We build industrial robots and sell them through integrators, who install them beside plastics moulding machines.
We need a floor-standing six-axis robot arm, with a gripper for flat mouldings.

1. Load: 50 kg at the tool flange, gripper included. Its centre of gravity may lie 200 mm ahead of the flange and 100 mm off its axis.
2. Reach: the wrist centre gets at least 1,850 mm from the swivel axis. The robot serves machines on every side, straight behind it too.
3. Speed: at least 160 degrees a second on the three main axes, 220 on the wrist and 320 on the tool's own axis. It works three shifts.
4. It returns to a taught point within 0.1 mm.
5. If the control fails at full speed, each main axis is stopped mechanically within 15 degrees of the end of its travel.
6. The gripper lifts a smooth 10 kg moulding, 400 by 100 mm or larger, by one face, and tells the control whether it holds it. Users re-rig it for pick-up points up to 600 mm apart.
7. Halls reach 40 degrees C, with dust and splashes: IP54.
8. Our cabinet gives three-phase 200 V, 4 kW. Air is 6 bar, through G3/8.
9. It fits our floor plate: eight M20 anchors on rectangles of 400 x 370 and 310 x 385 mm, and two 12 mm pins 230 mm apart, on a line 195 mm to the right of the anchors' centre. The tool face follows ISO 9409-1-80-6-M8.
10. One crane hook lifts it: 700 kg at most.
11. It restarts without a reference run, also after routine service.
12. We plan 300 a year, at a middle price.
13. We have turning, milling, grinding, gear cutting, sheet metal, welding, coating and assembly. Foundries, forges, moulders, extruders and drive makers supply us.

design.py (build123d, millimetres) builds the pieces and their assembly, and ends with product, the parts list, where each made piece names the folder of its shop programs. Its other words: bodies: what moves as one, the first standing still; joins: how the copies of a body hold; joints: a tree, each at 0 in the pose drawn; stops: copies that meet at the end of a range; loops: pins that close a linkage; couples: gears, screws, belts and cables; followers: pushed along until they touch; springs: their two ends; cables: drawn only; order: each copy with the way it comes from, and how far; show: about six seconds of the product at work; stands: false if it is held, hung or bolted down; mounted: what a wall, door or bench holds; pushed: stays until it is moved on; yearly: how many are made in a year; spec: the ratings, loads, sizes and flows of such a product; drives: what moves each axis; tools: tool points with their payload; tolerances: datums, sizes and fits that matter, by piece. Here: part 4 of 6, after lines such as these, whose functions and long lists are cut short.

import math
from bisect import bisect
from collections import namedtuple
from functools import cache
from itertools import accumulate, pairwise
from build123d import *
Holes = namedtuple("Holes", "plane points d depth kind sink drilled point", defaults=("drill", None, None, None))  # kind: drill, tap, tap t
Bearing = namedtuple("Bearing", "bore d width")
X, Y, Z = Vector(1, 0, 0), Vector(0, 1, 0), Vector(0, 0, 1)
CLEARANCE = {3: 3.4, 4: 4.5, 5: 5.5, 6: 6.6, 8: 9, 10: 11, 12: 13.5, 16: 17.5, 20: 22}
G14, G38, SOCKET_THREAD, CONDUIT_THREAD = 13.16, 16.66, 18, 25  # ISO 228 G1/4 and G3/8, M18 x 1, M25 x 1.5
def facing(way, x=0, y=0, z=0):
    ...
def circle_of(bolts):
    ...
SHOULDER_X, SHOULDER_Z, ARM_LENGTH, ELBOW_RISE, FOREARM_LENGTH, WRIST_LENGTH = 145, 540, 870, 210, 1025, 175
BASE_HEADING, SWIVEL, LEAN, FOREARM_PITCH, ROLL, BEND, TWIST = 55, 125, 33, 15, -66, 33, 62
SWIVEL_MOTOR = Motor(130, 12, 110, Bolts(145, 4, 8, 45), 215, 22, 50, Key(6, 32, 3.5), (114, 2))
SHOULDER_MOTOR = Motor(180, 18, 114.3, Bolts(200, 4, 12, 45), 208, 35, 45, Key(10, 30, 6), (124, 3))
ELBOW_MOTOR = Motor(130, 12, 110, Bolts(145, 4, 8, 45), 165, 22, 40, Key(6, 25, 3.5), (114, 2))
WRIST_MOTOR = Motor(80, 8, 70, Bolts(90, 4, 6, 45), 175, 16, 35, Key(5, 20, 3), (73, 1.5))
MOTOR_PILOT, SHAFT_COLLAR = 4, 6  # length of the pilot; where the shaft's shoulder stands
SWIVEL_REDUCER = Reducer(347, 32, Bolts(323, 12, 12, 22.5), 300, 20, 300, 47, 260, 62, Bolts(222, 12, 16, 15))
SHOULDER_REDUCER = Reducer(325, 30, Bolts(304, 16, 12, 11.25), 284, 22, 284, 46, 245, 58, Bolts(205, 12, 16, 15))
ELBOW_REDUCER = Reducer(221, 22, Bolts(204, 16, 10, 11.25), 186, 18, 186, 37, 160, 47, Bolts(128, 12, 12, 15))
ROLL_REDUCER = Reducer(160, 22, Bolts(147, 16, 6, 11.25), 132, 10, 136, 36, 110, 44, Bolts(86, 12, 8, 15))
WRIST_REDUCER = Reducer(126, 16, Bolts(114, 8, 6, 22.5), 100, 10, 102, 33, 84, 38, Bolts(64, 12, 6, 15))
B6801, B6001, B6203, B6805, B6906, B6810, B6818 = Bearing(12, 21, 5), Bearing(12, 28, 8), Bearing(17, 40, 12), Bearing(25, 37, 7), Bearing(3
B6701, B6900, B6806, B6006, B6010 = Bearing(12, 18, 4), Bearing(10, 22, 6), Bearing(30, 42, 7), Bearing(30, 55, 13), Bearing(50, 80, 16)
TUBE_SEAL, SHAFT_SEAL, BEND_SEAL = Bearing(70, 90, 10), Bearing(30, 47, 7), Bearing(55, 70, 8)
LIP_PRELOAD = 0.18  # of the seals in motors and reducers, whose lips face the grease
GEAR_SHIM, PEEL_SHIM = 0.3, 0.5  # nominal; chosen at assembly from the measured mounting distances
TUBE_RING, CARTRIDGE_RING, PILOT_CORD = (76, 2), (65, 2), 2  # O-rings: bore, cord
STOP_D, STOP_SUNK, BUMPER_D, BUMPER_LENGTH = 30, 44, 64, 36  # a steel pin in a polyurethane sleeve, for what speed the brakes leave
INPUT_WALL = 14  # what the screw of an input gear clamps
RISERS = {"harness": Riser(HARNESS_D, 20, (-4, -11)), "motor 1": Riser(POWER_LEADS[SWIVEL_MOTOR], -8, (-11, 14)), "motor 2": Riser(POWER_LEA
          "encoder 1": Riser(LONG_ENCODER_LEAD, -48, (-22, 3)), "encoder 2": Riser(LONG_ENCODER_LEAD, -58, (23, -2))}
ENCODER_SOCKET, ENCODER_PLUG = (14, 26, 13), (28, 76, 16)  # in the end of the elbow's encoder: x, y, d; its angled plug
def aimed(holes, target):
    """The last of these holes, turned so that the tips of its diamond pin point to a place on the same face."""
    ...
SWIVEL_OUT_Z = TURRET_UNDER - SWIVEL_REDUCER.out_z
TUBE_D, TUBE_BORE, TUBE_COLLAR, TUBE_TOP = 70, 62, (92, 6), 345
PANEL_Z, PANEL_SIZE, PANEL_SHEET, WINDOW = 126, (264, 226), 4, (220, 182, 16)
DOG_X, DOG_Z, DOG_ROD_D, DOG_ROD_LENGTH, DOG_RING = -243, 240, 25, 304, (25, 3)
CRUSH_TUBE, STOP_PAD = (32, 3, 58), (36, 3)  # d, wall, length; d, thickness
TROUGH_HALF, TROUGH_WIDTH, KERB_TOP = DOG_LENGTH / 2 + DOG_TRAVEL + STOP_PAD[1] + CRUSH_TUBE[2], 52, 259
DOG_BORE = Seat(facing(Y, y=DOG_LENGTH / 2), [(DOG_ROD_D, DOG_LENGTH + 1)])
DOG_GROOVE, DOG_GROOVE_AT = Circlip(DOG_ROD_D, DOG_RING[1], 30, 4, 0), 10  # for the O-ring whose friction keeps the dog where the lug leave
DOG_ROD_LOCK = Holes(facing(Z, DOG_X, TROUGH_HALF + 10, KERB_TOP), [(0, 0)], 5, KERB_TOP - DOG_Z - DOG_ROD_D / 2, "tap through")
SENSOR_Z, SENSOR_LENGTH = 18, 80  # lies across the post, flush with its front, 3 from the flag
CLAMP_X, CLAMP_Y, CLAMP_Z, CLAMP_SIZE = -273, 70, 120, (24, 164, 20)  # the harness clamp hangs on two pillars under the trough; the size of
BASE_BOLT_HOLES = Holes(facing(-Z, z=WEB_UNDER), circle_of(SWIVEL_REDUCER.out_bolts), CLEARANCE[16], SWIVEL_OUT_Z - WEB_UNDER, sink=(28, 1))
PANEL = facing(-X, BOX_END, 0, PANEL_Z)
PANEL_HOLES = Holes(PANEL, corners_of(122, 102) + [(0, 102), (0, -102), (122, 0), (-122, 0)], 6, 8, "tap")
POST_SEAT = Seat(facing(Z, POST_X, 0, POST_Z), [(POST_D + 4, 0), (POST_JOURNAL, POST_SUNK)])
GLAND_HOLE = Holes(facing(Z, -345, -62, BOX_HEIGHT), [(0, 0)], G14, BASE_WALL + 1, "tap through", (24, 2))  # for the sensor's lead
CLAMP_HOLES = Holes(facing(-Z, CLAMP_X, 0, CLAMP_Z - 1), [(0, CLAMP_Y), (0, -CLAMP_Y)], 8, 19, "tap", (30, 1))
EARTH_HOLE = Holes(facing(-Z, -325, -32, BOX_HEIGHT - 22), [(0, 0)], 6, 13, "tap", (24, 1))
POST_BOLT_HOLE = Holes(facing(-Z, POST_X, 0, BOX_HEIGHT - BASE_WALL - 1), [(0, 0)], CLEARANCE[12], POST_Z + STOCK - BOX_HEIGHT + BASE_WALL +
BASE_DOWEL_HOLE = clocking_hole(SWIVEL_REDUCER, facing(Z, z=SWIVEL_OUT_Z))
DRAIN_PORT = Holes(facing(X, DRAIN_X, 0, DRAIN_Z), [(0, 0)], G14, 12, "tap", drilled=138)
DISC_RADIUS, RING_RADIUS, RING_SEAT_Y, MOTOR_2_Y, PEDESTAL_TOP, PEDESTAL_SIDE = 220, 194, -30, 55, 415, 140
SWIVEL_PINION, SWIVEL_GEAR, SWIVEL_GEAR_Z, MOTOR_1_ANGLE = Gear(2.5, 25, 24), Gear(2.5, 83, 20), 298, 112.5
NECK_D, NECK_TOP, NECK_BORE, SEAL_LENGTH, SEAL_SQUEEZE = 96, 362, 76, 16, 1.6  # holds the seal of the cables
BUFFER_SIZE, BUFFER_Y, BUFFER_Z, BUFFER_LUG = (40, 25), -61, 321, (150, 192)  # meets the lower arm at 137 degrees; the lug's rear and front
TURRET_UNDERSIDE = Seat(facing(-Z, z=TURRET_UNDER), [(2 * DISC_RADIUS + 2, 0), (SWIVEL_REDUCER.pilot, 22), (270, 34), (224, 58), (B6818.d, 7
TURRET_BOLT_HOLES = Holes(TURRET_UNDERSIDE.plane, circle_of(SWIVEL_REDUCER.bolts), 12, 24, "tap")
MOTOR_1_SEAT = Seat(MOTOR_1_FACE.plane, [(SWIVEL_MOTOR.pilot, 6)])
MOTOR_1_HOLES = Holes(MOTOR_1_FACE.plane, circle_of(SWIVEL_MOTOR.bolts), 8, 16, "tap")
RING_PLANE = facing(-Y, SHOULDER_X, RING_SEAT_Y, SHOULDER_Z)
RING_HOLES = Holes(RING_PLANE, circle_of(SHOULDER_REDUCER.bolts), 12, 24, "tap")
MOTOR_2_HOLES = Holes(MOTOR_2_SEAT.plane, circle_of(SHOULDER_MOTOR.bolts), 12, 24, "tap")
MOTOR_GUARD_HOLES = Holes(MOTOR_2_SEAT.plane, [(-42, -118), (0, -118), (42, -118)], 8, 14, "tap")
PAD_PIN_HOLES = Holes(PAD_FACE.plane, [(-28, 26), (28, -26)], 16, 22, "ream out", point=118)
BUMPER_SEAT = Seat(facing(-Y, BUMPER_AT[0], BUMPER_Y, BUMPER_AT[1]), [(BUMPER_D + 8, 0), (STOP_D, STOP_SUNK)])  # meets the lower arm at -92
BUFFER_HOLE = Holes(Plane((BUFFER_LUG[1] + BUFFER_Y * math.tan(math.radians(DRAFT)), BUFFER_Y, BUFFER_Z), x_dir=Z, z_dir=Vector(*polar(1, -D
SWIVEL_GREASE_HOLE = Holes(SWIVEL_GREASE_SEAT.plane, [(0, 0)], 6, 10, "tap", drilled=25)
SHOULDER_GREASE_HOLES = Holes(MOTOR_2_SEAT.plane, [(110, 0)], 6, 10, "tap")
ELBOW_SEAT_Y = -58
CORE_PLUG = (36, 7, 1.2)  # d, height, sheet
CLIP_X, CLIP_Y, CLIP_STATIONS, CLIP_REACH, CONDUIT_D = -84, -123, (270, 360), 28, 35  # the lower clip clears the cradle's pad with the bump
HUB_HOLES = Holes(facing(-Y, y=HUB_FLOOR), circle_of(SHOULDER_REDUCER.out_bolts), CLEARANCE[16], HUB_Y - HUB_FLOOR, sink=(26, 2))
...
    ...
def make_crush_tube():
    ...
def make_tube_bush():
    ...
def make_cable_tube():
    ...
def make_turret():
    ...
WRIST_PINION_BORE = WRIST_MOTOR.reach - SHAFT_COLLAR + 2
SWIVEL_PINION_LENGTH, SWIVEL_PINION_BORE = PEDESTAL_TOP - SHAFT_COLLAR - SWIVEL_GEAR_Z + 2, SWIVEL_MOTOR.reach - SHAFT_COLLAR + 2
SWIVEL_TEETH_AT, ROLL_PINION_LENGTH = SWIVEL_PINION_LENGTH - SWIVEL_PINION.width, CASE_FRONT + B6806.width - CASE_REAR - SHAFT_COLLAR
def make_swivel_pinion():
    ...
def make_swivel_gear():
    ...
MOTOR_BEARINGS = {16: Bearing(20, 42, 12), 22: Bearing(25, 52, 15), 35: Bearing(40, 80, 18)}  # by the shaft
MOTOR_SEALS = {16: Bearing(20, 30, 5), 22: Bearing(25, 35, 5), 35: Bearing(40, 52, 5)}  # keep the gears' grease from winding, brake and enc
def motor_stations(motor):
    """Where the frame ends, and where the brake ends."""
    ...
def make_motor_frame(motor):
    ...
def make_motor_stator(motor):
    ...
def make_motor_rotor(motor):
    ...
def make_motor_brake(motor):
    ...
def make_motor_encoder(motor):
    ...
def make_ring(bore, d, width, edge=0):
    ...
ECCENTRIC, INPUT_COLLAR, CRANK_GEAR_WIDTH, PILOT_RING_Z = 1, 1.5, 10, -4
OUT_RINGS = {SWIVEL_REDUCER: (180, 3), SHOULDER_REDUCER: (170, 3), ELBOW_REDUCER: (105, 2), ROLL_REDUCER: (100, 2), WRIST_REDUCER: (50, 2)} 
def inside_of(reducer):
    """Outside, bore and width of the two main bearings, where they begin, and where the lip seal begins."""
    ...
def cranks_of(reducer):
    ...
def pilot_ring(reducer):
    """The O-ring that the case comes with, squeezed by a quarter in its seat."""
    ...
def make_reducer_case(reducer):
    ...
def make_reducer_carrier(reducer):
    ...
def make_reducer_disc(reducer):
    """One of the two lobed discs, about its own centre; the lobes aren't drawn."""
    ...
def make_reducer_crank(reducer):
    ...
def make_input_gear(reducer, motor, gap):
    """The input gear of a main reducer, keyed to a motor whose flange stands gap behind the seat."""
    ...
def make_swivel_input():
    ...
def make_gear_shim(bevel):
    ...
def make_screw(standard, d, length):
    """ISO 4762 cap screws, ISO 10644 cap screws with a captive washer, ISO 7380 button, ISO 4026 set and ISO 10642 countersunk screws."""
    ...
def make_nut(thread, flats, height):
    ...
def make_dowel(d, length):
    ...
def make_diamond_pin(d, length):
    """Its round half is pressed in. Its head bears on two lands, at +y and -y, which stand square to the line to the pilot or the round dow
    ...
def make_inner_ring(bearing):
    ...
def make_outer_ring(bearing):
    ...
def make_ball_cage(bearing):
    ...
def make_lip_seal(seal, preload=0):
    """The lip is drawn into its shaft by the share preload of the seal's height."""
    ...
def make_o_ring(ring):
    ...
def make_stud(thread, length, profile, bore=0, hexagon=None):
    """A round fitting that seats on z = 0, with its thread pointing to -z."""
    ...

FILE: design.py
def make_bumper():
    return make_ring(STOP_D - 0.6, BUMPER_D, BUMPER_LENGTH, 1)


def make_buffer_stud():
    return make_stud(BUFFER_HOLE.d, 16, [(BUFFER_SIZE[0] / 2, 0), (BUFFER_SIZE[0] / 2, 2)])


def make_buffer():
    with BuildPart() as buffer:
        spin([(0, 2), (BUFFER_SIZE[0] / 2, 2), (BUFFER_SIZE[0] / 2, BUFFER_SIZE[1], 3), (0, BUFFER_SIZE[1])])
    return buffer.part


def make_core_plug():
    d, height, sheet = CORE_PLUG
    with BuildPart() as plug:
        spin([(0, -height), (d / 2, -height, 2), (d / 2, 0), (d / 2 - sheet, 0), (d / 2 - sheet, sheet - height, 0.8), (0, sheet - height)])
    return plug.part


def make_rail_cap():
    with BuildPart() as cap:
        with BuildSketch():
            RectangleRounded(RAIL, RAIL, 4)
        extrude(amount=RAIL_CAP)
        chamfer(cap.edges().group_by(Axis.Z)[-1], 1)
        spin([(0, -10), (RAIL_CORE / 2, -10, -0.8), (RAIL_CORE / 2, 0), (0, 0)])
    return cap.part

def make_socket():
    return make_stud(SOCKET_THREAD, 14, [(11, 0), (11, 18)], 0, (24, 5))


def make_socket_cap():
    with BuildPart() as cap:
        spin([(0, 18), (10.7, 18), (10.7, 6), (14, 6), (14, 24, 2), (0, 24)])
    return cap.part


def make_air_bulkhead():
    return make_stud(SOCKET_THREAD, 16, [(11, 0), (11, 18), (G38 / 2, 18), (G38 / 2, 5)], 10, (24, 4))


def make_screw_plug(thread, key):
    with BuildPart() as plug:
        spin([(0, -10), (thread / 2, -10, -0.8), (thread / 2, 0, -0.8), (0, 0)])
        with BuildSketch():
            RegularPolygon(key / 2, 6, major_radius=False)
        extrude(amount=-5, mode=Mode.SUBTRACT)
    return plug.part


def make_conduit_fitting():
    """Angled; its mouth looks along +x."""
    out, up, radius = ELBOW_FITTING
    with BuildPart() as fitting:
        add(make_stud(CONDUIT_THREAD, 10, [(14, 0), (14, up - radius)], HOSE_D - 3, (32, 5)))
        with BuildSketch(Plane.XY.offset(up - radius)):
            Circle(14)
            Circle((HOSE_D - 3) / 2, mode=Mode.SUBTRACT)
        revolve(axis=Axis((radius, 0, up - radius), Y), revolution_arc=90)
        spin(sleeve(HOSE_D - 3, 30, radius, out), facing(X, z=up))
    return fitting.part


def make_conduit_bushing():
    with BuildPart() as bushing:
        spin([(CONDUIT_D / 2, -BUSHING_LENGTH), (BUSHING_D / 2 + 0.2, -BUSHING_LENGTH, -1), (BUSHING_D / 2 + 0.2, 0), (BUSHING_D / 2 + 2, 0), (BUSHING_D / 2 + 2, 4, -1), (CONDUIT_D / 2, 4)])
    return bushing.part


def make_push_in():
    return make_stud(G14, 7, [(7, 0), (7, 18, -0.5)], 6, (17, 6))


def make_gland():
    return make_stud(G14, 8, [(8, 0), (8, 19, 3)], 4, (17, 4))


def make_sensor():
    with BuildPart() as sensor:
        spin([(0, -SENSOR_LENGTH), (SOCKET_THREAD / 2, -SENSOR_LENGTH, -0.5), (SOCKET_THREAD / 2, 0, -0.5), (0, 0)])
    return sensor.part


def make_vent_plug():
    with BuildPart() as plug:
        spin([(1.5, 0), (20.3, 0), (20.3, -10), (21.6, -10), (22.7, -7.6), (22.7, -7.3), (22, -7.3), (22, 0), (24, 0), (24, 1.5, -0.5), (1.5, 1.5)])
    return plug.part


def make_grommet(bore, hole, panel):
    r = hole / 2
    with BuildPart() as grommet:
        spin([(bore / 2, -2), (r + 0.8, -2, -1), (r + 0.8, 0), (r, 0), (r, panel), (r + 2, panel), (r + 2, panel + 2, -0.7), (bore / 2, panel + 2)])
    return grommet.part


def make_lead_grommet():
    """Its slits aren't drawn"""
    x, y, length, width, radius = GROMMET_CUT
    with BuildPart() as grommet:
        for start, thick, lip in ((-2, 2, 0.8), (0, JUNCTION_COVER.thick, 0), (JUNCTION_COVER.thick, 2, 2)):
            with BuildSketch(Plane.XY.offset(start)), Locations((x, y)):
                RectangleRounded(length + 2 * lip, width + 2 * lip, radius + lip)
            extrude(amount=thick)
        machine(*[Holes(facing(Z, z=JUNCTION_COVER.thick + 2), [(x, y)], d, JUNCTION_COVER.thick + 4) for x, y, d in LEAD_WAYS])
    return grommet.part


def make_harness_seal():
    """Its slits aren't drawn"""
    with BuildPart() as seal:
        spin([(0, -SEAL_LENGTH), (NECK_BORE / 2 + SEAL_SQUEEZE, -SEAL_LENGTH, -2.5), (NECK_BORE / 2 + SEAL_SQUEEZE, 0), (NECK_BORE / 2 + 5, 0), (NECK_BORE / 2 + 5, 3, -1), (0, 3)])
        machine(*[Holes(facing(Z, z=3), [riser.seal], riser.d, SEAL_LENGTH + 3) for riser in RISERS.values()])
    return seal.part


def make_clamp_half(side):
    """The cables run along x, in the joint of the upper (1) and the lower half (-1)."""
    with BuildPart() as half:
        with BuildSketch():
            RectangleRounded(*CLAMP_SIZE[:2], 4)
            with Locations(CLAMP_HOLES.points):
                Circle(CLEARANCE[CLAMP_HOLES.d] / 2, mode=Mode.SUBTRACT)
        extrude(amount=side * CLAMP_SIZE[2])
        machine(*[Holes(facing(X, CLAMP_SIZE[0] / 2), [(riser.clamp, 0)], riser.d, CLAMP_SIZE[0]) for riser in RISERS.values()])
    return half.part


def make_conduit_clip():
    """The screw is at the origin; the conduit runs along y."""
    r = CONDUIT_D / 2
    with BuildPart() as clip:
        with BuildSketch(Plane.XZ):
            with Locations((-CLIP_REACH, r + 2.5)):
                Circle(r + 2.5)
            with Locations((-CLIP_REACH, 0)):
                Rectangle(CLIP_REACH + 8, 2, align=(Align.MIN, Align.MIN))
            with Locations((-CLIP_REACH, r + 2.5)):
                Circle(r + 0.3, mode=Mode.SUBTRACT)
        extrude(amount=10, both=True)
        Cylinder(3.2, 10, mode=Mode.SUBTRACT)
    return clip.part


def make_main_plug():
    with BuildPart() as housing:
        with BuildSketch():
            RectangleRounded(44, 114, 4)
            with Locations(MAIN_PLUG_SCREWS):
                Circle(CLEARANCE[4] / 2, mode=Mode.SUBTRACT)
        extrude(amount=4)
        with BuildSketch():
            RectangleRounded(43, 92, 4)
        extrude(amount=28)
        with BuildSketch():
            RectangleRounded(MAIN_PLUG_CUT[0] - 2, MAIN_PLUG_CUT[1] - 2, 3)
        extrude(amount=-16)
        with BuildSketch(Plane.XY.offset(28)):
            RectangleRounded(35, 84, 2)
        extrude(amount=-14, mode=Mode.SUBTRACT)
    return housing.part


def make_block(size, holes):
    """A bought box that stands on z = 0."""
    with BuildPart() as block:
        with BuildSketch():
            RectangleRounded(*size[:2], 3)
        extrude(amount=size[2])
        chamfer(block.edges().group_by(Axis.Z)[-1], 1)
        machine(holes)
    return block.part


def make_pneumatic(size):
    return make_block(size, Holes(facing(Z, z=size[2]), [(9, 0), (-9, 0)], CLEARANCE[4], size[2], sink=(8, size[2] - 9)))


def make_vacuum_filter():
    with BuildPart() as part:
        add(make_pneumatic(FILTER_SIZE))
        machine(SWITCH_PORT)
    return part.part


def make_vacuum_switch():
    return make_stud(SWITCH_PORT.d, 5, [(SWITCH_SIZE[0] / 2, 0), (SWITCH_SIZE[0] / 2, SWITCH_SIZE[1] - 5, -1), (3.5, SWITCH_SIZE[1] - 5), (2.5, SWITCH_SIZE[1])])


def make_slot_nut():
    """Its shoulders lie on z = 0, under the lips of a slot that runs along x."""
    with BuildPart() as nut:
        extrude(Plane.YZ * outline([(-3.9, 1.2), (-3.9, 0), (-6.7, 0), (-6.7, -4), (-4.4, -6.4), (4.4, -6.4), (6.7, -4), (6.7, 0), (3.9, 0), (3.9, 1.2)]), 10, both=True)
        Cylinder(4, 20, mode=Mode.SUBTRACT)
    return nut.part


def make_angle_bracket():
    """Its corner runs along y; one leg lies on z = 0 and reaches to +x."""
    with BuildPart() as bracket:
        extrude(Plane.XZ * outline([(0, 0), (BRACKET_SIDE, 0), (BRACKET_SIDE, BRACKET_WALL), (BRACKET_WALL, BRACKET_SIDE), (0, BRACKET_SIDE)]), 18, both=True)
        with Locations((BRACKET_WALL, 0, BRACKET_WALL)):
            Box(BRACKET_SIDE, 28, BRACKET_SIDE, align=(Align.MIN, Align.CENTER, Align.MIN), mode=Mode.SUBTRACT)
        machine(*BRACKET_SCREW_HOLES)
    return bracket.part


# ================================================================ suction cup and earth terminal, to their data sheets
VACUUM_CUP_D = 80  # lip diameter, free
VACUUM_CUP_H = 22  # height of the rubber
VACUUM_CUP_NECK = 9  # height of the neck
VACUUM_CUP_WALL = 4  # wall thickness at the neck
VACUUM_CUP_POST = 12  # diameter of the spigot that holds the cup
VACUUM_CUP_BARB = 1.05  # how far the barb that keeps the cup on stands out of the spigot
VACUUM_CUP_CAVITY = 6.5  # depth of the hollow
VACUUM_CUP_N = 16  # gripping ribs in the hollow
VACUUM_CUP_DT = 13.16  # thread diameter, major
VACUUM_CUP_PITCH = 1.337  # thread pitch
VACUUM_CUP_LT = 9.5  # thread length
VACUUM_CUP_HEX = 17  # width across flats
VACUUM_CUP_HEX_H = 6  # height of the hexagon
VACUUM_CUP_BORE = 6  # suction bore


def make_vacuum_cup_fitting():
    up, down = (Align.CENTER, Align.CENTER, Align.MIN), (Align.CENTER, Align.CENTER, Align.MAX)
    with BuildPart() as fitting:
        with BuildSketch():
            RegularPolygon(VACUUM_CUP_HEX / 2, 6, major_radius=False)
        extrude(amount=-VACUUM_CUP_HEX_H)
        Cylinder(VACUUM_CUP_DT / 2, VACUUM_CUP_LT, align=up)
        chamfer(fitting.faces().sort_by(Axis.Z)[-1].edges(), VACUUM_CUP_PITCH * 0.6)
        Cylinder(VACUUM_CUP_POST / 2, VACUUM_CUP_HEX_H + VACUUM_CUP_NECK, align=down)  # the spigot in the cup's neck
        with Locations((0, 0, -VACUUM_CUP_HEX_H - 0.5 * VACUUM_CUP_NECK)):  # barb that keeps the cup on
            Cone(VACUUM_CUP_POST / 2, VACUUM_CUP_POST / 2 + VACUUM_CUP_BARB, 0.4 * VACUUM_CUP_NECK, align=down)
        Cylinder(VACUUM_CUP_BORE / 2, 100, mode=Mode.SUBTRACT)
    return fitting.part


def make_vacuum_cup_cup():
    top, low, b = -VACUUM_CUP_HEX_H, -VACUUM_CUP_HEX_H - VACUUM_CUP_H, VACUUM_CUP_POST / 2
    roof, lip = low + VACUUM_CUP_CAVITY, max(0.4, VACUUM_CUP_WALL / 4)
    with BuildPart() as cup:
        with BuildSketch(Plane.XZ):
            with BuildLine():
                Polyline((b, top), (b + VACUUM_CUP_WALL, top), (b + VACUUM_CUP_WALL, top - VACUUM_CUP_NECK * 0.8), (VACUUM_CUP_D * 0.36 + 0.5, roof + VACUUM_CUP_WALL * 0.7), (VACUUM_CUP_D / 2, low + lip), (VACUUM_CUP_D / 2, low), (VACUUM_CUP_D * 0.33, roof), (b, roof), close=True)
            make_face()
        revolve(axis=Axis.Z)
        with Locations((0, 0, top - 0.5 * VACUUM_CUP_NECK)):  # snaps over the spigot's barb
            Cone(b, b + VACUUM_CUP_BARB, 0.4 * VACUUM_CUP_NECK, align=(Align.CENTER, Align.CENTER, Align.MAX), mode=Mode.SUBTRACT)
        if VACUUM_CUP_N:  # ribs that keep the sheet from being drawn in, and from sliding
            with Locations((0, 0, roof - VACUUM_CUP_CAVITY * 0.2)), PolarLocations(VACUUM_CUP_D * 0.25, VACUUM_CUP_N):
                Box(VACUUM_CUP_D * 0.14, VACUUM_CUP_D * 0.04, VACUUM_CUP_CAVITY * 0.6)
    return cup.part


RING_TERMINAL_HOLE = 6.4  # hole in the ring
RING_TERMINAL_B = 12  # ring's outer diameter
RING_TERMINAL_T = 1.2  # ring thickness
RING_TERMINAL_F = 11  # from the stud's axis to the sleeve
RING_TERMINAL_H = 17  # sleeve length
RING_TERMINAL_BARREL = 7.2  # barrel's outer diameter; its bore is BARREL - 2 T
RING_TERMINAL_BARRELL = 8.5  # barrel length
RING_TERMINAL_SLEEVE = 8.4  # sleeve diameter before crimping
SERRATED_WASHER = (6.4, 11, 0.7)  # DIN 6798; its teeth aren't drawn


def make_ring_terminal_terminal():
    with BuildPart() as terminal:
        with BuildSketch():
            Circle(RING_TERMINAL_B / 2)
            with Locations((RING_TERMINAL_F / 2 - 0.1, 0)):
                Rectangle(RING_TERMINAL_F - 0.2, 0.85 * RING_TERMINAL_BARREL)  # the neck, which runs into the barrel
            Circle(RING_TERMINAL_HOLE / 2, mode=Mode.SUBTRACT)
        extrude(amount=RING_TERMINAL_T)
        with BuildSketch(Plane.YZ.offset(RING_TERMINAL_F - 0.8)):
            with Locations((0, RING_TERMINAL_BARREL / 2)):
                Circle(RING_TERMINAL_BARREL / 2)
                Circle(RING_TERMINAL_BARREL / 2 - RING_TERMINAL_T, mode=Mode.SUBTRACT)
        extrude(amount=RING_TERMINAL_BARRELL)
    return terminal.part


def make_ring_terminal_sleeve():
    with BuildPart() as sleeve:
        with BuildSketch(Plane.YZ.offset(RING_TERMINAL_F)):
            with Locations((0, RING_TERMINAL_BARREL / 2)):
                Circle(RING_TERMINAL_SLEEVE / 2)
                Circle(RING_TERMINAL_BARREL / 2 + 0.03, mode=Mode.SUBTRACT)
        extrude(amount=RING_TERMINAL_H)
        fillet(sleeve.edges().filter_by(GeomType.CIRCLE).group_by(Axis.X)[-1].sort_by(SortBy.RADIUS)[-1], 0.2)
    return sleeve.part


# ================================================================ where the links stand
def at(plane, z=0, turn=0):
    return plane.location * Pos(0, 0, z) * Rot(0, 0, turn)


def over(frame, holes, lift=0):
    """The places of what goes into holes, lift above their plane, or above the floor of their counterbore."""
    return [frame * holes.plane.location * Pos(x, y, lift - (holes.sink[1] if holes.sink else 0)) for x, y in holes.points]


def mate(gear, angle, other, toward):
    """The angle of a gear that meshes with one at the given angle, seen from which it lies toward."""
    return toward + 180 + 180 / other.teeth - (angle - toward) * gear.teeth / other.teeth


FLIP = Rot(180, 0, 0)
BASE = Rot(0, 0, BASE_HEADING)
TURRET = BASE * Rot(0, 0, SWIVEL)
ARM = TURRET * Pos(SHOULDER_X, 0, SHOULDER_Z) * Rot(0, -LEAN, 0)
ELBOW = ARM * Pos(0, 0, ARM_LENGTH) * Rot(0, LEAN - FOREARM_PITCH, 0)
CASE = ELBOW * Pos(0, 0, ELBOW_RISE)
FOREARM = CASE * Rot(ROLL, 0, 0)
WRIST = FOREARM * Pos(FOREARM_LENGTH, 0, 0)
HOUSING = WRIST * Rot(0, BEND, 0)
FLANGE = HOUSING * Rot(TWIST, 0, 0)
GRIPPER = FLANGE * Pos(WRIST_LENGTH, 0, 0)
BARREL = TURRET * Pos(TRUNNION_X, BALANCER_Y, SHOULDER_Z) * Rot(0, BARREL_TILT, 0) * at(facing(X))
ALONG = FOREARM * at(facing(X))
EYE = BARREL * Plane((-EYE_WIDTH / 2, 0, ROD_REACH), x_dir=Z, z_dir=X).location
CRANK = ARM * at(CRANK_SEAT.plane)
CRANK_TIP = CRANK * Pos(0, 0, EYE_FACE + EYE_BEARING.width)
POST_PLACE, DOG_PLACE, CLAMP_PLACE = BASE * at(POST_SEAT.plane), BASE * Pos(DOG_X, 0, DOG_Z), BASE * Pos(CLAMP_X, 0, CLAMP_Z - CLAMP_SIZE[2])
TROUGH_ENDS = [DOG_PLACE * at(facing(-Y * side, y=side * TROUGH_HALF)) for side in (1, -1)]
SENSOR_PLACE, GLAND_PLACE = POST_PLACE * at(SENSOR_WAY.plane), over(BASE, GLAND_HOLE)[0]
ROLL_PLATE, USER, FLANGE_PLATE, TOOL, PLATE = CASE * at(facing(X, CASE_FRONT)), ELBOW * at(USER_PLANE), HOUSING * at(facing(X, HOUSING_FRONT)), FLANGE * at(facing(X, TOOL_OUT_X)), GRIPPER * at(facing(X))
BARREL_BODY = BARREL * Rot(0, 0, 90)
CAP = BARREL_BODY * at(BARREL_MOUTH.plane)

# the shafts, each turned so that its teeth mesh
BEND_INPUT_TURN, CROSS_TURN = 180 / BIG_BEVEL_GEAR.teeth, 180 / SMALL_BEVEL.teeth
SIDE_TURN = 2 * CROSS_TURN + BEND
TWIST_INPUT_TURN = mate(SIDE_SPUR, SIDE_TURN, FLANGE_SPUR, 0)
CROSS, SIDE = WRIST * at(facing(-Y), 0, CROSS_TURN), HOUSING * at(facing(X, y=SIDE_Y), 0, SIDE_TURN)
ROLL_INPUT = CASE * at(facing(X), 0, WRIST_STAGES[0][2])
BIG_BEVELS, SMALL_BEVELS = [WRIST * at(facing(-X)), WRIST * at(facing(Y), 0, BEND_INPUT_TURN)], [WRIST * at(facing(-X)), CROSS, CROSS * Pos(0, 0, -SIDE_Y) * FLIP, SIDE]
SWIVEL_INPUT = TURRET * Rot(0, 0, MOTOR_1_ANGLE)
WRIST_ROTOR_TURNS = [mate(gear, angle, pinion, toward) for (pinion, gear, toward), angle in zip(WRIST_STAGES, (WRIST_STAGES[0][2], ROLL, ROLL))]

# each motor: its size, its place, its rotor's place, the body that carries it, the rotor's body
MOTOR_1, MOTOR_2, MOTOR_3 = TURRET * at(MOTOR_1_SEAT.plane) * FLIP, TURRET * at(facing(-Y, SHOULDER_X, MOTOR_2_Y, SHOULDER_Z)), ELBOW * at(facing(-Y, y=MOTOR_3_Y))
WRIST_MOTOR_PLACES = [CASE * at(facing(X, CASE_REAR, y, z)) for y, z in WRIST_MOTORS_AT]
SWIVEL_ROTOR = MOTOR_1 * Rot(0, 0, -mate(SWIVEL_GEAR, MOTOR_1_ANGLE, SWIVEL_PINION, MOTOR_1_ANGLE))
WRIST_ROTORS = [place * Rot(0, 0, turn) for place, turn in zip(WRIST_MOTOR_PLACES, WRIST_ROTOR_TURNS)]
Servo = namedtuple("Servo", "motor places rotors on bodies")
SERVOS = {
    "Swivel motor": Servo(SWIVEL_MOTOR, [MOTOR_1 * Rot(0, 0, 180)], [SWIVEL_ROTOR], "turret", ["swivel rotor"]),
    "Shoulder motor": Servo(SHOULDER_MOTOR, [MOTOR_2 * Rot(0, 0, 180)], [MOTOR_2], "turret", ["shoulder rotor"]),
    "Elbow motor": Servo(ELBOW_MOTOR, [MOTOR_3 * Rot(0, 0, 180)], [MOTOR_3], "elbow", ["elbow rotor"]),
    "Wrist motor": Servo(WRIST_MOTOR, [place * Rot(0, 0, turn) for place, turn in zip(WRIST_MOTOR_PLACES, (-90, -90, 180))], WRIST_ROTORS, "elbow", ["roll rotor", "bend rotor", "twist rotor"])}

# each reducer: its size, and the places and bodies of its case, its carrier and its input
Gearbox = namedtuple("Gearbox", "reducer cases carriers inputs on outs ins")
UNDER, BEND_PLANE, TOOL_PLANE, ROLL_PLANE = at(TURRET_UNDERSIDE.plane), at(BEND_SEAT.plane), at(facing(X, TOOL_SEAT_X)), at(facing(-X, FOREARM_REAR))
GEARBOXES = {
    "Swivel reducer": Gearbox(SWIVEL_REDUCER, [TURRET * UNDER], [BASE * UNDER], [SWIVEL_INPUT * UNDER], ["turret"], ["base"], ["swivel input"]),
    "Shoulder reducer": Gearbox(SHOULDER_REDUCER, [TURRET * at(RING_PLANE)], [ARM * at(facing(-Y, y=RING_SEAT_Y))], [TURRET * at(RING_PLANE)], ["turret"], ["lower arm"], ["shoulder rotor"]),
    "Elbow reducer": Gearbox(ELBOW_REDUCER, [ELBOW * at(ELBOW_PLANE)], [ARM * at(facing(-Y, 0, ELBOW_SEAT_Y, ARM_LENGTH))], [ELBOW * at(ELBOW_PLANE)], ["elbow"], ["lower arm"], ["elbow rotor"]),
    "Roll reducer": Gearbox(ROLL_REDUCER, [FOREARM * ROLL_PLANE], [CASE * ROLL_PLANE], [ROLL_INPUT * Pos(0, 0, FOREARM_REAR) * FLIP], ["forearm"], ["elbow"], ["roll input"]),
    "Wrist reducer": Gearbox(WRIST_REDUCER, [WRIST * BEND_PLANE, HOUSING * TOOL_PLANE], [HOUSING * BEND_PLANE, FLANGE * TOOL_PLANE], [WRIST * BEND_PLANE * Rot(0, 0, BEND_INPUT_TURN), HOUSING * TOOL_PLANE * Rot(0, 0, TWIST_INPUT_TURN)],
                             ["forearm", "bend housing"], ["bend housing", "flange"], ["bend input", "twist input"])}


def motor_parts(name, part):
    motor, places, rotors = SERVOS[name][:3]
    bearing = MOTOR_BEARINGS[motor.shaft]
    if part == "bearing":
        ring = make_ring(bearing.bore, bearing.d - 0.04, bearing.width)
        return [place * Pos(0, 0, z) * ring for place in places for z in (-3 - bearing.width, motor_stations(motor)[0])]
    if part == "seal":
        seal = MOTOR_SEALS[motor.shaft]
        return copies([place * Pos(0, 0, MOTOR_PILOT - seal.width) for place in places], make_lip_seal(seal, LIP_PRELOAD))
    if part == "O-ring":
        return copies([place * Pos(0, 0, -0.39 * motor.ring[1]) for place in places], make_o_ring(motor.ring))
    return copies(rotors if part == "rotor" else places, dict(frame=make_motor_frame, stator=make_motor_stator, rotor=make_motor_rotor, brake=make_motor_brake, encoder=make_motor_encoder)[part](motor))


def reducer_parts(name, part):
    reducer, cases, carriers = GEARBOXES[name][:3]
    inside = inside_of(reducer)
    if part == "case":
        return copies(cases, make_reducer_case(reducer))
    if part == "carrier":
        return copies(carriers, make_reducer_carrier(reducer))
    if part == "main bearing":
        return copies([place * Pos(0, 0, z) for place in cases for z in (inside.first, inside.second)], make_ring(inside.bore, inside.seat, inside.wide))
    if part == "seal":
        return copies([place * Pos(0, 0, reducer.body_end) * FLIP for place in cases], make_lip_seal(Bearing(reducer.out, inside.seat, reducer.body_end - inside.seal), LIP_PRELOAD))
    if part == "pilot ring":
        return copies([place * Pos(0, 0, PILOT_RING_Z) for place in cases], make_o_ring(pilot_ring(reducer)))
    if part == "disc":
        start = inside.first + inside.wide
        return copies([place * Pos(x, 0, z + 0.1) for place in carriers for x, z in ((ECCENTRIC, start), (-ECCENTRIC, (start + inside.second) / 2 + 0.5))], make_reducer_disc(reducer))
    if part == "crank":
        return copies([place * Pos(x, y) for place in carriers for x, y in cranks_of(reducer)], make_reducer_crank(reducer))
    return copies([place * Pos(0, 0, reducer.out_z - 0.39 * OUT_RINGS[reducer][1]) for place in carriers], make_o_ring(OUT_RINGS[reducer]))


def copies(places, piece):
    return [place * piece for place in places]


# ball bearings: the size, and for each copy its place and the bodies of its inner ring, its balls and its outer ring
BEARINGS = {
    "Swivel bearing": (B6818, [(TURRET * Pos(0, 0, SWIVEL_GEAR_Z + SWIVEL_GEAR.width + 1), "swivel input", "swivel input", "turret")]),
    "Swivel pinion bearing": (B6010, [(SWIVEL_ROTOR * Pos(0, 0, SHAFT_COLLAR + SWIVEL_TEETH_AT - B6010.width), "swivel rotor", "swivel rotor", "turret")]),
    "Roll pinion bearing": (B6806, [(ROLL_PLATE * Pos(*WRIST_MOTORS_AT[0]), "roll rotor", "roll rotor", "elbow")]),
    "Steady bearing": (B6701, [(ALONG * Pos(0, 0, z), "centre shaft", "centre shaft with bend", "hollow shaft") for z in STEADIES_AT]),
    "Tail bearing": (B6900, [(CROSS * Pos(0, 0, -TAIL_Y), "cross shaft", "cross shaft", "bend housing"), (ALONG * Pos(0, 0, CENTRE_REAR), "centre shaft", "centre shaft", "elbow")]),
    "Centre shaft bearing": (B6801, [(ALONG * Pos(0, 0, z), "centre shaft", "centre shaft with bend", "hollow shaft") for z in (HOLLOW_REAR, HOLLOW_FRONT - B6801.width)]),
    "Hollow shaft bearing": (B6906, [(ALONG * Pos(0, 0, NOSE_BEARING_X), "hollow shaft", "forearm", "forearm")]),
    "Bend gear bearing": (B6006, [(ALONG * Pos(0, 0, REAR_BEARING_X), "hollow shaft", "hollow shaft", "roll input")]),
    "Small bearing": (B6001, [*[(CROSS * Pos(0, 0, SMALL_BEVEL.back + k * (B6001.width + CROSS_SPACER[2])), "cross shaft", "cross shaft with bend", "forearm") for k in (0, 1)],
                              (SIDE * Pos(0, 0, HOUSING_FRONT), "side shaft", "side shaft", "bend housing")]),
    "Side bearing": (B6203, [(SIDE * Pos(0, 0, SMALL_BEVEL.back), "side shaft", "bend housing", "bend housing")]),
    "Spur bearing": (B6805, [(HOUSING * at(facing(X, SPUR_BEARING_X)), "twist input", "twist input", "bend housing")]),
    "Bend bearing": (B6810, [(WRIST * at(facing(-Y, y=BEND_BEARING_Y)), "forearm", "bend housing", "bend housing")])}


def rings(name, make):
    return copies([place for place, *_ in BEARINGS[name][1]], make(BEARINGS[name][0]))


# the gripper's frame: rails across lie in front of the uprights or behind them
ACROSS = Rot(90, 0, 0)
UPRIGHT_X = GRIPPER_THICK - RAIL / 2
CROSS_RAILS = [(1, INNER_RAIL_Z), (1, -INNER_RAIL_Z), (-1, TOP_RAIL_Z), (-1, BOTTOM_RAIL_Z), (1, TOP_RAIL_Z)]
CROSS_RAIL_PLACES = [GRIPPER * Pos(UPRIGHT_X + side * RAIL, 0, z) * ACROSS for side, z in CROSS_RAILS]
UPRIGHT_PLACES = [GRIPPER * Pos(UPRIGHT_X, y, UPRIGHT_Z) for y in (UPRIGHT_Y, -UPRIGHT_Y)]
RAILS = {"Cross rail": (CROSS_RAIL_PLACES, CROSS_RAIL_LENGTH), "Upright rail": (UPRIGHT_PLACES, UPRIGHT_LENGTH)}
RAIL_ENDS = [(f"{name}-{k + 1}", place * end * Pos(0, 0, length / 2)) for name, (places, length) in RAILS.items() for k, place in enumerate(places) for end in (Pos(), FLIP)]
BRACKETS = [GRIPPER * Plane((GRIPPER_THICK, y + way * RAIL / 2, z), x_dir=Y * way, z_dir=-X).location for z in (INNER_RAIL_Z, -INNER_RAIL_Z, TOP_RAIL_Z) for y in (UPRIGHT_Y, -UPRIGHT_Y) for way in (1, -1) if z != TOP_RAIL_Z or way * y > 0]
FRONT_BRACKETS = len(BRACKETS)
BRACKETS += [GRIPPER * Plane((GRIPPER_THICK - RAIL, y, z + way * RAIL / 2), x_dir=Z * way, z_dir=-X).location for z, way in ((TOP_RAIL_Z, -1), (BOTTOM_RAIL_Z, 1), (BOTTOM_RAIL_Z, -1)) for y in (UPRIGHT_Y, -UPRIGHT_Y)]
HOLDERS = [GRIPPER * Plane((UPRIGHT_X - 1.5 * RAIL - CUP_HOLDER[1] / 2, y, BOTTOM_RAIL_Z + RAIL / 2 - CUP_HOLDER[2]), x_dir=-Y, z_dir=Z).location for y in (-CUP_PITCH, 0, CUP_PITCH)]
CUP_SEATS, CUP_PORTS = ([over(place, holes)[0] for place in HOLDERS] for holes in (CUP_HOLE, CUP_PORT))
CUPS = [place * FLIP for place in CUP_SEATS]
RAIL_SCREW_HOLES = GRIPPER_HOLES._replace(points=GRIPPER_HOLES.points[TOOL_BOLTS.count:])
SLOT_NUTS = [*[place * at(holes.plane, -BRACKET_WALL - SLOT_LIP) for place in BRACKETS for holes in BRACKET_SCREW_HOLES], *over(PLATE, RAIL_SCREW_HOLES, -GRIPPER_RECESS - GRIPPER_THICK - SLOT_LIP),
             *[nut for place in HOLDERS for nut in over(place, CUP_HOLDER_HOLES, CUP_HOLDER_HOLES.sink[1] - CUP_HOLDER[1] - SLOT_LIP)]]
PNEUMATIC = lambda points: [PLATE * at(GRIPPER_BACK) * Pos(x, -z) for x, z in points]
SWITCH_PLACE = over(PNEUMATIC([FILTER_AT])[0], SWITCH_PORT)[0]
INSIDE_PANEL = BASE * at(PANEL) * FLIP
BOARD_PLACE = INSIDE_PANEL * Pos(BOARD_AT[0], -BOARD_AT[1], STANDOFF)
JUNCTION = ELBOW * at(JUNCTION_PLANE)
TRUNNIONS = [TURRET * at(seat.plane) for seat in CRADLE_SEATS]
CLIPS = over(ARM, CLIP_HOLES) + over(ARM, SIDE_CLIP_HOLE)
# Each axis has its nipple at one end of its gear room, and its outlet at the other
NIPPLES = [over(frame, holes)[0] for frame, holes in ((TURRET, SWIVEL_GREASE_HOLE), (TURRET, SHOULDER_GREASE_HOLES), (ELBOW, ELBOW_GREASE_HOLE), (ELBOW, CASE_GREASE_HOLE), (WRIST, NECK_GREASE_HOLE), (HOUSING, WRIST_GREASE_HOLE), (EYE, EYE_GREASE_HOLE))]

DRAINS = [*over(BASE, DRAIN_PORT), *[over(ARM, port)[0] for port in ARM_DRAIN_PORTS]]
BUMPERS = [TURRET * at(BUMPER_SEAT.plane), *[ELBOW * at(seat.plane) for seat in STOP_SEATS]]
# Base, connector plate and elbow each have an earth stud on bare metal
EARTHS = [over(frame, holes, lift + SERRATED_WASHER[2])[0] * Rot(0, 0, turn) for frame, holes, lift, turn in ((BASE, EARTH_HOLE, 0, 90), (BASE, PANEL_EARTH, 0, -30), (ELBOW, JUNCTION_EARTH, JUNCTION_COVER.thick, -160))]
AIR_OUTLET, HOSE_PORT, CONDUIT_PORT = over(USER, USER_PORTS[0])[1], over(USER, USER_PORTS[1])[0], ELBOW * at(CONDUIT_WAY.plane)
END_WASHERS = [rotor * Pos(0, 0, SHAFT_COLLAR + WRIST_PINION_BORE) for rotor in WRIST_ROTORS]
SWIVEL_WASHER = SWIVEL_ROTOR * Pos(0, 0, SHAFT_COLLAR + SWIVEL_PINION_BORE)
ENCODER_PLUG_PLACE = MOTOR_3 * Rot(0, 0, 180) * at(facing(-Z, z=-ELBOW_MOTOR.length)) * Pos(*ENCODER_SOCKET[:2])
HOSE_EYES = [WRIST * at(COLLAR_GUIDE.plane) * Pos(COLLAR_EYE, 0), HOUSING * at(WRIST_GUIDE.plane) * Pos(WRIST_EYE, 0)]
COLLAR_SCREWS = [ALONG * at(COLLAR_BACK.plane) * Pos(x, y) for x, y in circle_of(COLLAR_BOLTS)]

# ================================================================ screws: standard, size, body, places
# Cap screws are of class 12.9. All but the earth screws go in with thread locker, and the flat joints of gear rooms and covers get liquid gasket; neither is drawn
Screws = namedtuple("Screws", "standard d length body places")
CAP_HEAD, WASHER_HEAD, BUTTON_HEAD, SUNK_HEAD, HEADLESS = "ISO4762", "ISO10644", "ISO7380", "ISO10642", "ISO4026"
SCREWS = {
    "Base screw": Screws(CAP_HEAD, 16, 45, "base", over(BASE, BASE_BOLT_HOLES)),
    "Post screw": Screws(CAP_HEAD, 12, 20, "base", over(BASE, POST_BOLT_HOLE)),
    "Dog rod screw": Screws(HEADLESS, 5, 6, "base", over(BASE, DOG_ROD_LOCK, 6 - DOG_ROD_LOCK.depth - RUNNING_PLAY / 2)),
    "Harness clamp screw": Screws(CAP_HEAD, 8, 55, "base", over(BASE, CLAMP_HOLES, 2 * CLAMP_SIZE[2])),
    "Panel screw": Screws(CAP_HEAD, 6, 10, "base", over(BASE, PANEL_HOLES, PANEL_SHEET)),
    "Plug screw": Screws(CAP_HEAD, 4, 8, "base", over(BASE, MAIN_PLUG_TAPS, 4)),
    "Standoff screw": Screws(CAP_HEAD, 3, 8, "base", [BASE * at(PANEL) * Pos(BOARD_AT[0] + x, BOARD_AT[1] + y, PANEL_SHEET) for x, y in BOARD_SCREWS]),
    "Board screw": Screws(CAP_HEAD, 3, 8, "base", [BOARD_PLACE * Pos(x, y, BOARD_THICK) for x, y in BOARD_SCREWS]),
    "Earth screw": Screws(CAP_HEAD, 6, 12, ["base", "base", "elbow"], [place * Pos(0, 0, RING_TERMINAL_T) for place in EARTHS]),
    "Battery screw": Screws(CAP_HEAD, 4, 12, "base", [BASE * at(PANEL) * Pos(x, y, PANEL_SHEET) for x, y in BATTERY_SCREWS]),
    "Swivel case screw": Screws(CAP_HEAD, 12, 50, "turret", over(TURRET, TURRET_BOLT_HOLES, SWIVEL_REDUCER.thick)),
    "Swivel motor screw": Screws(CAP_HEAD, 8, 25, "turret", over(TURRET, MOTOR_1_HOLES, SWIVEL_MOTOR.flange)),
    "Swivel pinion screw": Screws(CAP_HEAD, 8, 25, "swivel rotor", [SWIVEL_WASHER * Pos(0, 0, 4)]),
    "Input gear screw": Screws(CAP_HEAD, 8, 35, ["shoulder rotor", "elbow rotor"], [MOTOR_2 * Pos(0, 0, SHOULDER_MOTOR.reach + INPUT_WALL), MOTOR_3 * Pos(0, 0, ELBOW_MOTOR.reach + INPUT_WALL)]),
    "Shoulder case screw": Screws(CAP_HEAD, 12, 50, "turret", over(TURRET, RING_HOLES, SHOULDER_REDUCER.thick)),
    "Shoulder motor screw": Screws(CAP_HEAD, 12, 35, "turret", over(TURRET, MOTOR_2_HOLES, SHOULDER_MOTOR.flange)),
    "Motor guard screw": Screws(BUTTON_HEAD, 8, 12, "turret", over(TURRET, MOTOR_GUARD_HOLES, GUARD_SHEET)),
    "Cradle screw": Screws(CAP_HEAD, 16, 45, "turret", over(TURRET, CRADLE_HOLES)),
    "Trunnion screw": Screws(SUNK_HEAD, 8, 16, "turret", [place for holes in CRADLE_TAPS for place in over(TURRET, holes, TRUNNION_FLANGE[1])]),
    "Cap screw": Screws(CAP_HEAD, 6, 20, "barrel", over(CAP, CAP_HOLES)),
    "Jack hole screw": Screws(HEADLESS, 12, 12, "barrel", over(CAP, JACK_HOLES)),
    "Crank screw": Screws(CAP_HEAD, 20, 55, "lower arm", over(ARM, CRANK_BOLT_HOLE)),
    "Eye screw": Screws(CAP_HEAD, 12, 25, "lower arm", [CRANK_TIP * Pos(0, 0, CRANK_WASHER[2])]),
    "Hub screw": Screws(CAP_HEAD, 16, 55, "lower arm", over(ARM, HUB_HOLES)),
    "Head screw": Screws(CAP_HEAD, 12, 40, "lower arm", over(ARM, HEAD_HOLES)),
    "Hub cover screw": Screws(BUTTON_HEAD, 5, 10, "lower arm", over(ARM, HUB_COVER_HOLES, HUB_COVER.thick)),
    "Head cover screw": Screws(BUTTON_HEAD, 5, 10, "lower arm", over(ARM, HEAD_COVER_HOLES, HEAD_COVER.thick)),
    "Clip screw": Screws(CAP_HEAD, 6, 8, "lower arm", [place * Pos(0, 0, 2) for place in CLIPS]),
    "Elbow case screw": Screws(CAP_HEAD, 10, 40, "elbow", over(ELBOW, ELBOW_HOLES, ELBOW_REDUCER.thick)),
    "Elbow motor screw": Screws(CAP_HEAD, 8, 25, "elbow", over(ELBOW, MOTOR_3_HOLES, ELBOW_MOTOR.flange)),
    "Wrist motor screw": Screws(CAP_HEAD, 6, 16, "elbow", [place for holes in WRIST_MOTOR_HOLES for place in over(ELBOW, holes, WRIST_MOTOR.flange)]),
    "Wrist pinion screw": Screws(CAP_HEAD, 5, 16, SERVOS["Wrist motor"].bodies, [place * Pos(0, 0, 3) for place in END_WASHERS]),
    "Roll plate screw": Screws(WASHER_HEAD, 8, 30, "elbow", over(ROLL_PLATE, ROLL_PLATE_HOLES)),
    "Roll carrier screw": Screws(WASHER_HEAD, 8, 25, "elbow", over(ROLL_PLATE, ROLL_OUT_HOLES)),
    "Junction cover screw": Screws(BUTTON_HEAD, 5, 12, "elbow", over(ELBOW, JUNCTION_HOLES, JUNCTION_COVER.thick)),
    "Junction screw": Screws(BUTTON_HEAD, 4, 12, "elbow", [JUNCTION * Pos(x, JUNCTION_Y, JUNCTION_COVER.thick) for x, _ in JUNCTION_TAPS.points]),
    "User box screw": Screws(CAP_HEAD, 6, 14, "elbow", over(USER, USER_FEET)),
    "Elbow guard screw": Screws(BUTTON_HEAD, 6, 10, "elbow", over(ELBOW, ELBOW_GUARD_HOLES, GUARD_SHEET)),
    "Outlet screw": Screws(HEADLESS, 6, 6, ["forearm", "bend housing", "flange"], [*over(ALONG, ROLL_OUTLET), *over(HOUSING, CHEEK_OUTLET), *over(TOOL, FLANGE_OUTLET)]),
    "Forearm screw": Screws(WASHER_HEAD, 6, 35, "forearm", [ALONG * at(FLANGE_BACK.plane) * Pos(x, y) for x, y in FOREARM_HOLES.points]),
    "Collar screw": Screws(WASHER_HEAD, 8, 40, "forearm", [place * Pos(0, 0, COLLAR_GUIDE.thick * (k in (3, 4))) for k, place in enumerate(COLLAR_SCREWS)]),
    "Bend case screw": Screws(CAP_HEAD, 6, 25, "forearm", over(WRIST, BEND_SEAT_HOLES, WRIST_REDUCER.thick)),
    "Cheek carrier screw": Screws(WASHER_HEAD, 6, 18, "bend housing", over(HOUSING, CHEEK_OUT_HOLES)),
    "Cheek screw": Screws(WASHER_HEAD, 8, 40, "bend housing", over(HOUSING, CHEEK_HOLES)),
    "Flange plate screw": Screws(CAP_HEAD, 6, 16, "bend housing", over(FLANGE_PLATE, PLATE_HOLES)),
    "Twist case screw": Screws(CAP_HEAD, 6, 25, "bend housing", [HOUSING * TOOL_PLANE * Pos(x, y, WRIST_REDUCER.thick) for x, y in PLATE_TAPS.points]),
    "Wrist guide screw": Screws(CAP_HEAD, 6, 12, "bend housing", over(HOUSING, BRACKET_HOLES, WRIST_GUIDE.thick)),
    "Flange screw": Screws(CAP_HEAD, 6, 20, "flange", over(TOOL, FLANGE_HOLES)),
    "Gripper screw": Screws(CAP_HEAD, 8, 25, "flange", over(TOOL, TOOL_TAPS, GRIPPER_THICK)),
    "Rail screw": Screws(CAP_HEAD, 8, 30, "flange", over(PLATE, RAIL_SCREW_HOLES)),
    "Bracket screw": Screws(BUTTON_HEAD, 8, 16, "flange", [place * at(holes.plane) for place in BRACKETS for holes in BRACKET_SCREW_HOLES]),
    "Cup holder screw": Screws(CAP_HEAD, 8, 30, "flange", [hole for place in HOLDERS for hole in over(place, CUP_HOLDER_HOLES)]),
    "Valve screw": Screws(CAP_HEAD, 4, 16, "flange", over(PLATE, PNEUMATIC_HOLES, 9))}

# dowels: d, length, and for each set of holes that they are pressed into: the body, the piece, its place, the holes
DOWELS = {name: (d, length, [(body, piece, place) for body, piece, frame, holes in sets for place in over(frame, holes, -holes.depth)]) for name, (d, length, *sets) in {
    "Cradle dowel": (16, 35, ("turret", "Turret-1", TURRET, PAD_PIN_HOLES)),
    "Case dowel": (8, 20, ("elbow", "Elbow housing-1", ELBOW, CASE_PIN_HOLES._replace(points=CASE_PINS[:1]))),
    "Case diamond pin": (8, 20, ("elbow", "Elbow housing-1", ELBOW, aimed(CASE_PIN_HOLES, CASE_PINS[0]))),
    "Collar dowel": (8, 18, ("forearm", "Forearm-1", ALONG, COLLAR_PIN_HOLE)),
    "Plate dowel": (5, 14, ("bend housing", "Bend housing-1", HOUSING, HOUSING_PIN_HOLES)),
    "Cheek dowel": (10, 30, ("bend housing", "Bend housing-1", HOUSING, CHEEK_PIN_SEATS)),
    "Tool dowel": (8, 22, ("flange", "Tool flange-1", TOOL, aimed(TOOL_PIN_HOLES[0], (0, 0)))),
    "Link dowel": (10, 20, ("base", "Base-1", BASE, BASE_DOWEL_HOLE), ("lower arm", "Lower arm-1", ARM, HUB_DOWEL_HOLE), ("lower arm", "Lower arm-1", ARM, HEAD_DOWEL_HOLE)),
    "Wrist dowel": (6, 12, ("elbow", "Roll plate-1", ROLL_PLATE, ROLL_DOWEL_HOLE), ("bend housing", "Cheek-1", HOUSING, CHEEK_DOWEL_HOLE), ("flange", "Tool flange-1", TOOL, FLANGE_DOWEL_HOLE))}.items()}


def places_of(name):
    return SCREWS[name].places if name in SCREWS else [place for *_, place in DOWELS[name][2]]


def screws(name):
    return copies(SCREWS[name].places, make_screw(*SCREWS[name][:3]))


def dowels(name, make=make_dowel):
    return copies(places_of(name), make(*DOWELS[name][:2]))


def shims(places, bevel):
    return copies([place * Pos(0, 0, bevel.back - GEAR_SHIM) for place in places], make_gear_shim(bevel))


def keyed(frame, key, d, z):
    return frame * key_plane(key, d, z).location


if __name__ == "__main__":
    assembly = Compound(children=[
        # base
        BASE * make_base(),  # Base-1
        BASE * Pos(0, 0, SWIVEL_OUT_Z) * make_cable_tube(),  # Cable tube-1
        BASE * make_connector_plate(),  # Connector plate-1
        *copies([BASE * at(PANEL, PANEL_SHEET) * Pos(*p) for p in MAIN_PLUGS_AT], make_main_plug()),  # Main plug
        *copies([over(BASE, SOCKET_TAPS)[0], over(USER, USER_PORTS[0])[0]], make_socket()),  # User socket
        over(USER, USER_PORTS[0])[0] * make_socket_cap(),  # Socket cap-1
        *copies([over(BASE, SOCKET_TAPS)[1], AIR_OUTLET], make_air_bulkhead()),  # Air bulkhead
        AIR_OUTLET * Pos(0, 0, 18) * make_screw_plug(G38, 8),  # Air plug-1
        *copies([place * Pos(0, 0, -PANEL_SHEET) * FLIP for place in over(BASE, SOCKET_TAPS)], make_nut(SOCKET_THREAD, 24, 4)),  # Socket nut
        *copies(EARTHS, make_ring_terminal_terminal()),  # Earth terminal
        *copies(EARTHS, make_ring_terminal_sleeve()),  # Terminal sleeve
        *copies([place * FLIP for place in EARTHS], make_ring(*SERRATED_WASHER)),  # Serrated washer
        BOARD_PLACE * make_battery_board(),  # Battery board-1
        *copies([BOARD_PLACE * Pos(x, y, -STANDOFF) for x, y in BOARD_SCREWS], make_ring(3, 6, STANDOFF)),  # Standoff
        INSIDE_PANEL * Pos(BATTERY_AT[0], -BATTERY_AT[1]) * make_block(BATTERY_SIZE, BATTERY_TAPS),  # Battery pack-1
        POST_PLACE * make_switch_post(),  # Switch post-1
        SENSOR_PLACE * make_sensor(),  # Overrun sensor-1
        over(POST_PLACE, SENSOR_HOLE)[0] * make_nut(SOCKET_THREAD, 24, 4),  # Sensor nut-1
        GLAND_PLACE * make_gland(),  # Sensor gland-1
        DOG_PLACE * make_stop_dog(),  # Stop dog-1
        DOG_PLACE * at(DOG_BORE.plane, -DOG_GROOVE_AT - DOG_GROOVE.slot / 2) * make_o_ring(DOG_RING),  # Dog O-ring-1
        DOG_PLACE * at(facing(Y)) * make_dog_rod(),  # Dog rod-1
        *copies(TROUGH_ENDS, make_crush_tube()),  # Crush tube
        *copies([place * Pos(0, 0, CRUSH_TUBE[2]) for place in TROUGH_ENDS], make_ring(DOG_ROD_D - 0.6, *STOP_PAD)),  # Stop pad
        *screws("Dog rod screw"),  # Dog rod screw
        BASE * Pos(0, 0, SWIVEL_OUT_Z - TUBE_COLLAR[1]) * make_tube_bush(),  # Tube bush-1
        CLAMP_PLACE * make_clamp_half(1),  # Harness clamp body-1
        CLAMP_PLACE * make_clamp_half(-1),  # Harness clamp cap-1
        *copies(DRAINS, make_screw_plug(G14, 7)),  # Drain plug
        *screws("Harness clamp screw"),  # Harness clamp screw
        *dowels("Link dowel", make_diamond_pin),  # Link dowel
        *screws("Base screw"),  # Base screw
        *screws("Post screw"),  # Post screw
        *screws("Panel screw"),  # Panel screw
        *screws("Plug screw"),  # Plug screw
        *screws("Standoff screw"),  # Standoff screw
        *screws("Board screw"),  # Board screw
        *screws("Battery screw"),  # Battery screw
        *screws("Earth screw"),  # Earth screw
        # axis 1
        TURRET * make_turret(),  # Turret-1
        TURRET * Pos(0, 0, NECK_TOP) * make_harness_seal(),  # Harness seal-1
        *reducer_parts("Swivel reducer", "case"),  # Swivel reducer case
        *reducer_parts("Swivel reducer", "carrier"),  # Swivel reducer carrier
        *reducer_parts("Swivel reducer", "main bearing"),  # Swivel reducer main bearing
        *reducer_parts("Swivel reducer", "seal"),  # Swivel reducer seal
        *reducer_parts("Swivel reducer", "pilot ring"),  # Swivel reducer pilot ring
        *reducer_parts("Swivel reducer", "disc"),  # Swivel reducer disc
        *reducer_parts("Swivel reducer", "crank"),  # Swivel reducer crank
        *reducer_parts("Swivel reducer", "O-ring"),  # Swivel reducer O-ring
        *copies(GEARBOXES["Swivel reducer"].inputs, make_swivel_input()),  # Swivel reducer input
        SWIVEL_INPUT * Pos(0, 0, SWIVEL_GEAR_Z) * make_swivel_gear(),  # Swivel gear-1
        *rings("Swivel bearing", make_inner_ring),  # Swivel bearing inner ring
        *rings("Swivel bearing", make_ball_cage),  # Swivel bearing balls
        *rings("Swivel bearing", make_outer_ring),  # Swivel bearing outer ring
        TURRET * UNDER * Pos(0, 0, -TURRET_UNDERSIDE.steps[-2][1]) * make_lip_seal(TUBE_SEAL),  # Tube seal-1
        BASE * Pos(0, 0, SWIVEL_OUT_Z + 0.39 * TUBE_RING[1]) * make_o_ring(TUBE_RING),  # Tube O-ring-1
        *motor_parts("Swivel motor", "frame"),  # Swivel motor frame
        *motor_parts("Swivel motor", "stator"),  # Swivel motor stator
        *motor_parts("Swivel motor", "rotor"),  # Swivel motor rotor
        *motor_parts("Swivel motor", "bearing"),  # Swivel motor bearing
        *motor_parts("Swivel motor", "seal"),  # Swivel motor seal
        *motor_parts("Swivel motor", "brake"),  # Swivel motor brake
        *motor_parts("Swivel motor", "encoder"),  # Swivel motor encoder
        *motor_parts("Swivel motor", "O-ring"),  # Swivel motor O-ring
        SWIVEL_ROTOR * Pos(0, 0, SHAFT_COLLAR) * make_swivel_pinion(),  # Swivel pinion-1
        SWIVEL_WASHER * make_ring(8.4, 30, 4),  # Swivel washer-1
        *rings("Swivel pinion bearing", make_inner_ring),  # Swivel pinion bearing inner ring
        *rings("Swivel pinion bearing", make_ball_cage),  # Swivel pinion bearing balls
        *rings("Swivel pinion bearing", make_outer_ring),  # Swivel pinion bearing outer ring
        *screws("Swivel case screw"),  # Swivel case screw
        *screws("Swivel motor screw"),  # Swivel motor screw
        *screws("Swivel pinion screw"),  # Swivel pinion screw
        # axis 2
        *reducer_parts("Shoulder reducer", "case"),  # Shoulder reducer case
        *reducer_parts("Shoulder reducer", "carrier"),  # Shoulder reducer carrier
        *reducer_parts("Shoulder reducer", "main bearing"),  # Shoulder reducer main bearing
        *reducer_parts("Shoulder reducer", "seal"),  # Shoulder reducer seal
        *reducer_parts("Shoulder reducer", "pilot ring"),  # Shoulder reducer pilot ring
        *reducer_parts("Shoulder reducer", "disc"),  # Shoulder reducer disc
        *reducer_parts("Shoulder reducer", "crank"),  # Shoulder reducer crank
        *reducer_parts("Shoulder reducer", "O-ring"),  # Shoulder reducer O-ring
        *copies(GEARBOXES["Shoulder reducer"].inputs, make_input_gear(SHOULDER_REDUCER, SHOULDER_MOTOR, MOTOR_2_Y - RING_SEAT_Y)),  # Shoulder reducer input
        *motor_parts("Shoulder motor", "frame"),  # Shoulder motor frame
        *motor_parts("Shoulder motor", "stator"),  # Shoulder motor stator
        *motor_parts("Shoulder motor", "rotor"),  # Shoulder motor rotor
        *motor_parts("Shoulder motor", "bearing"),  # Shoulder motor bearing
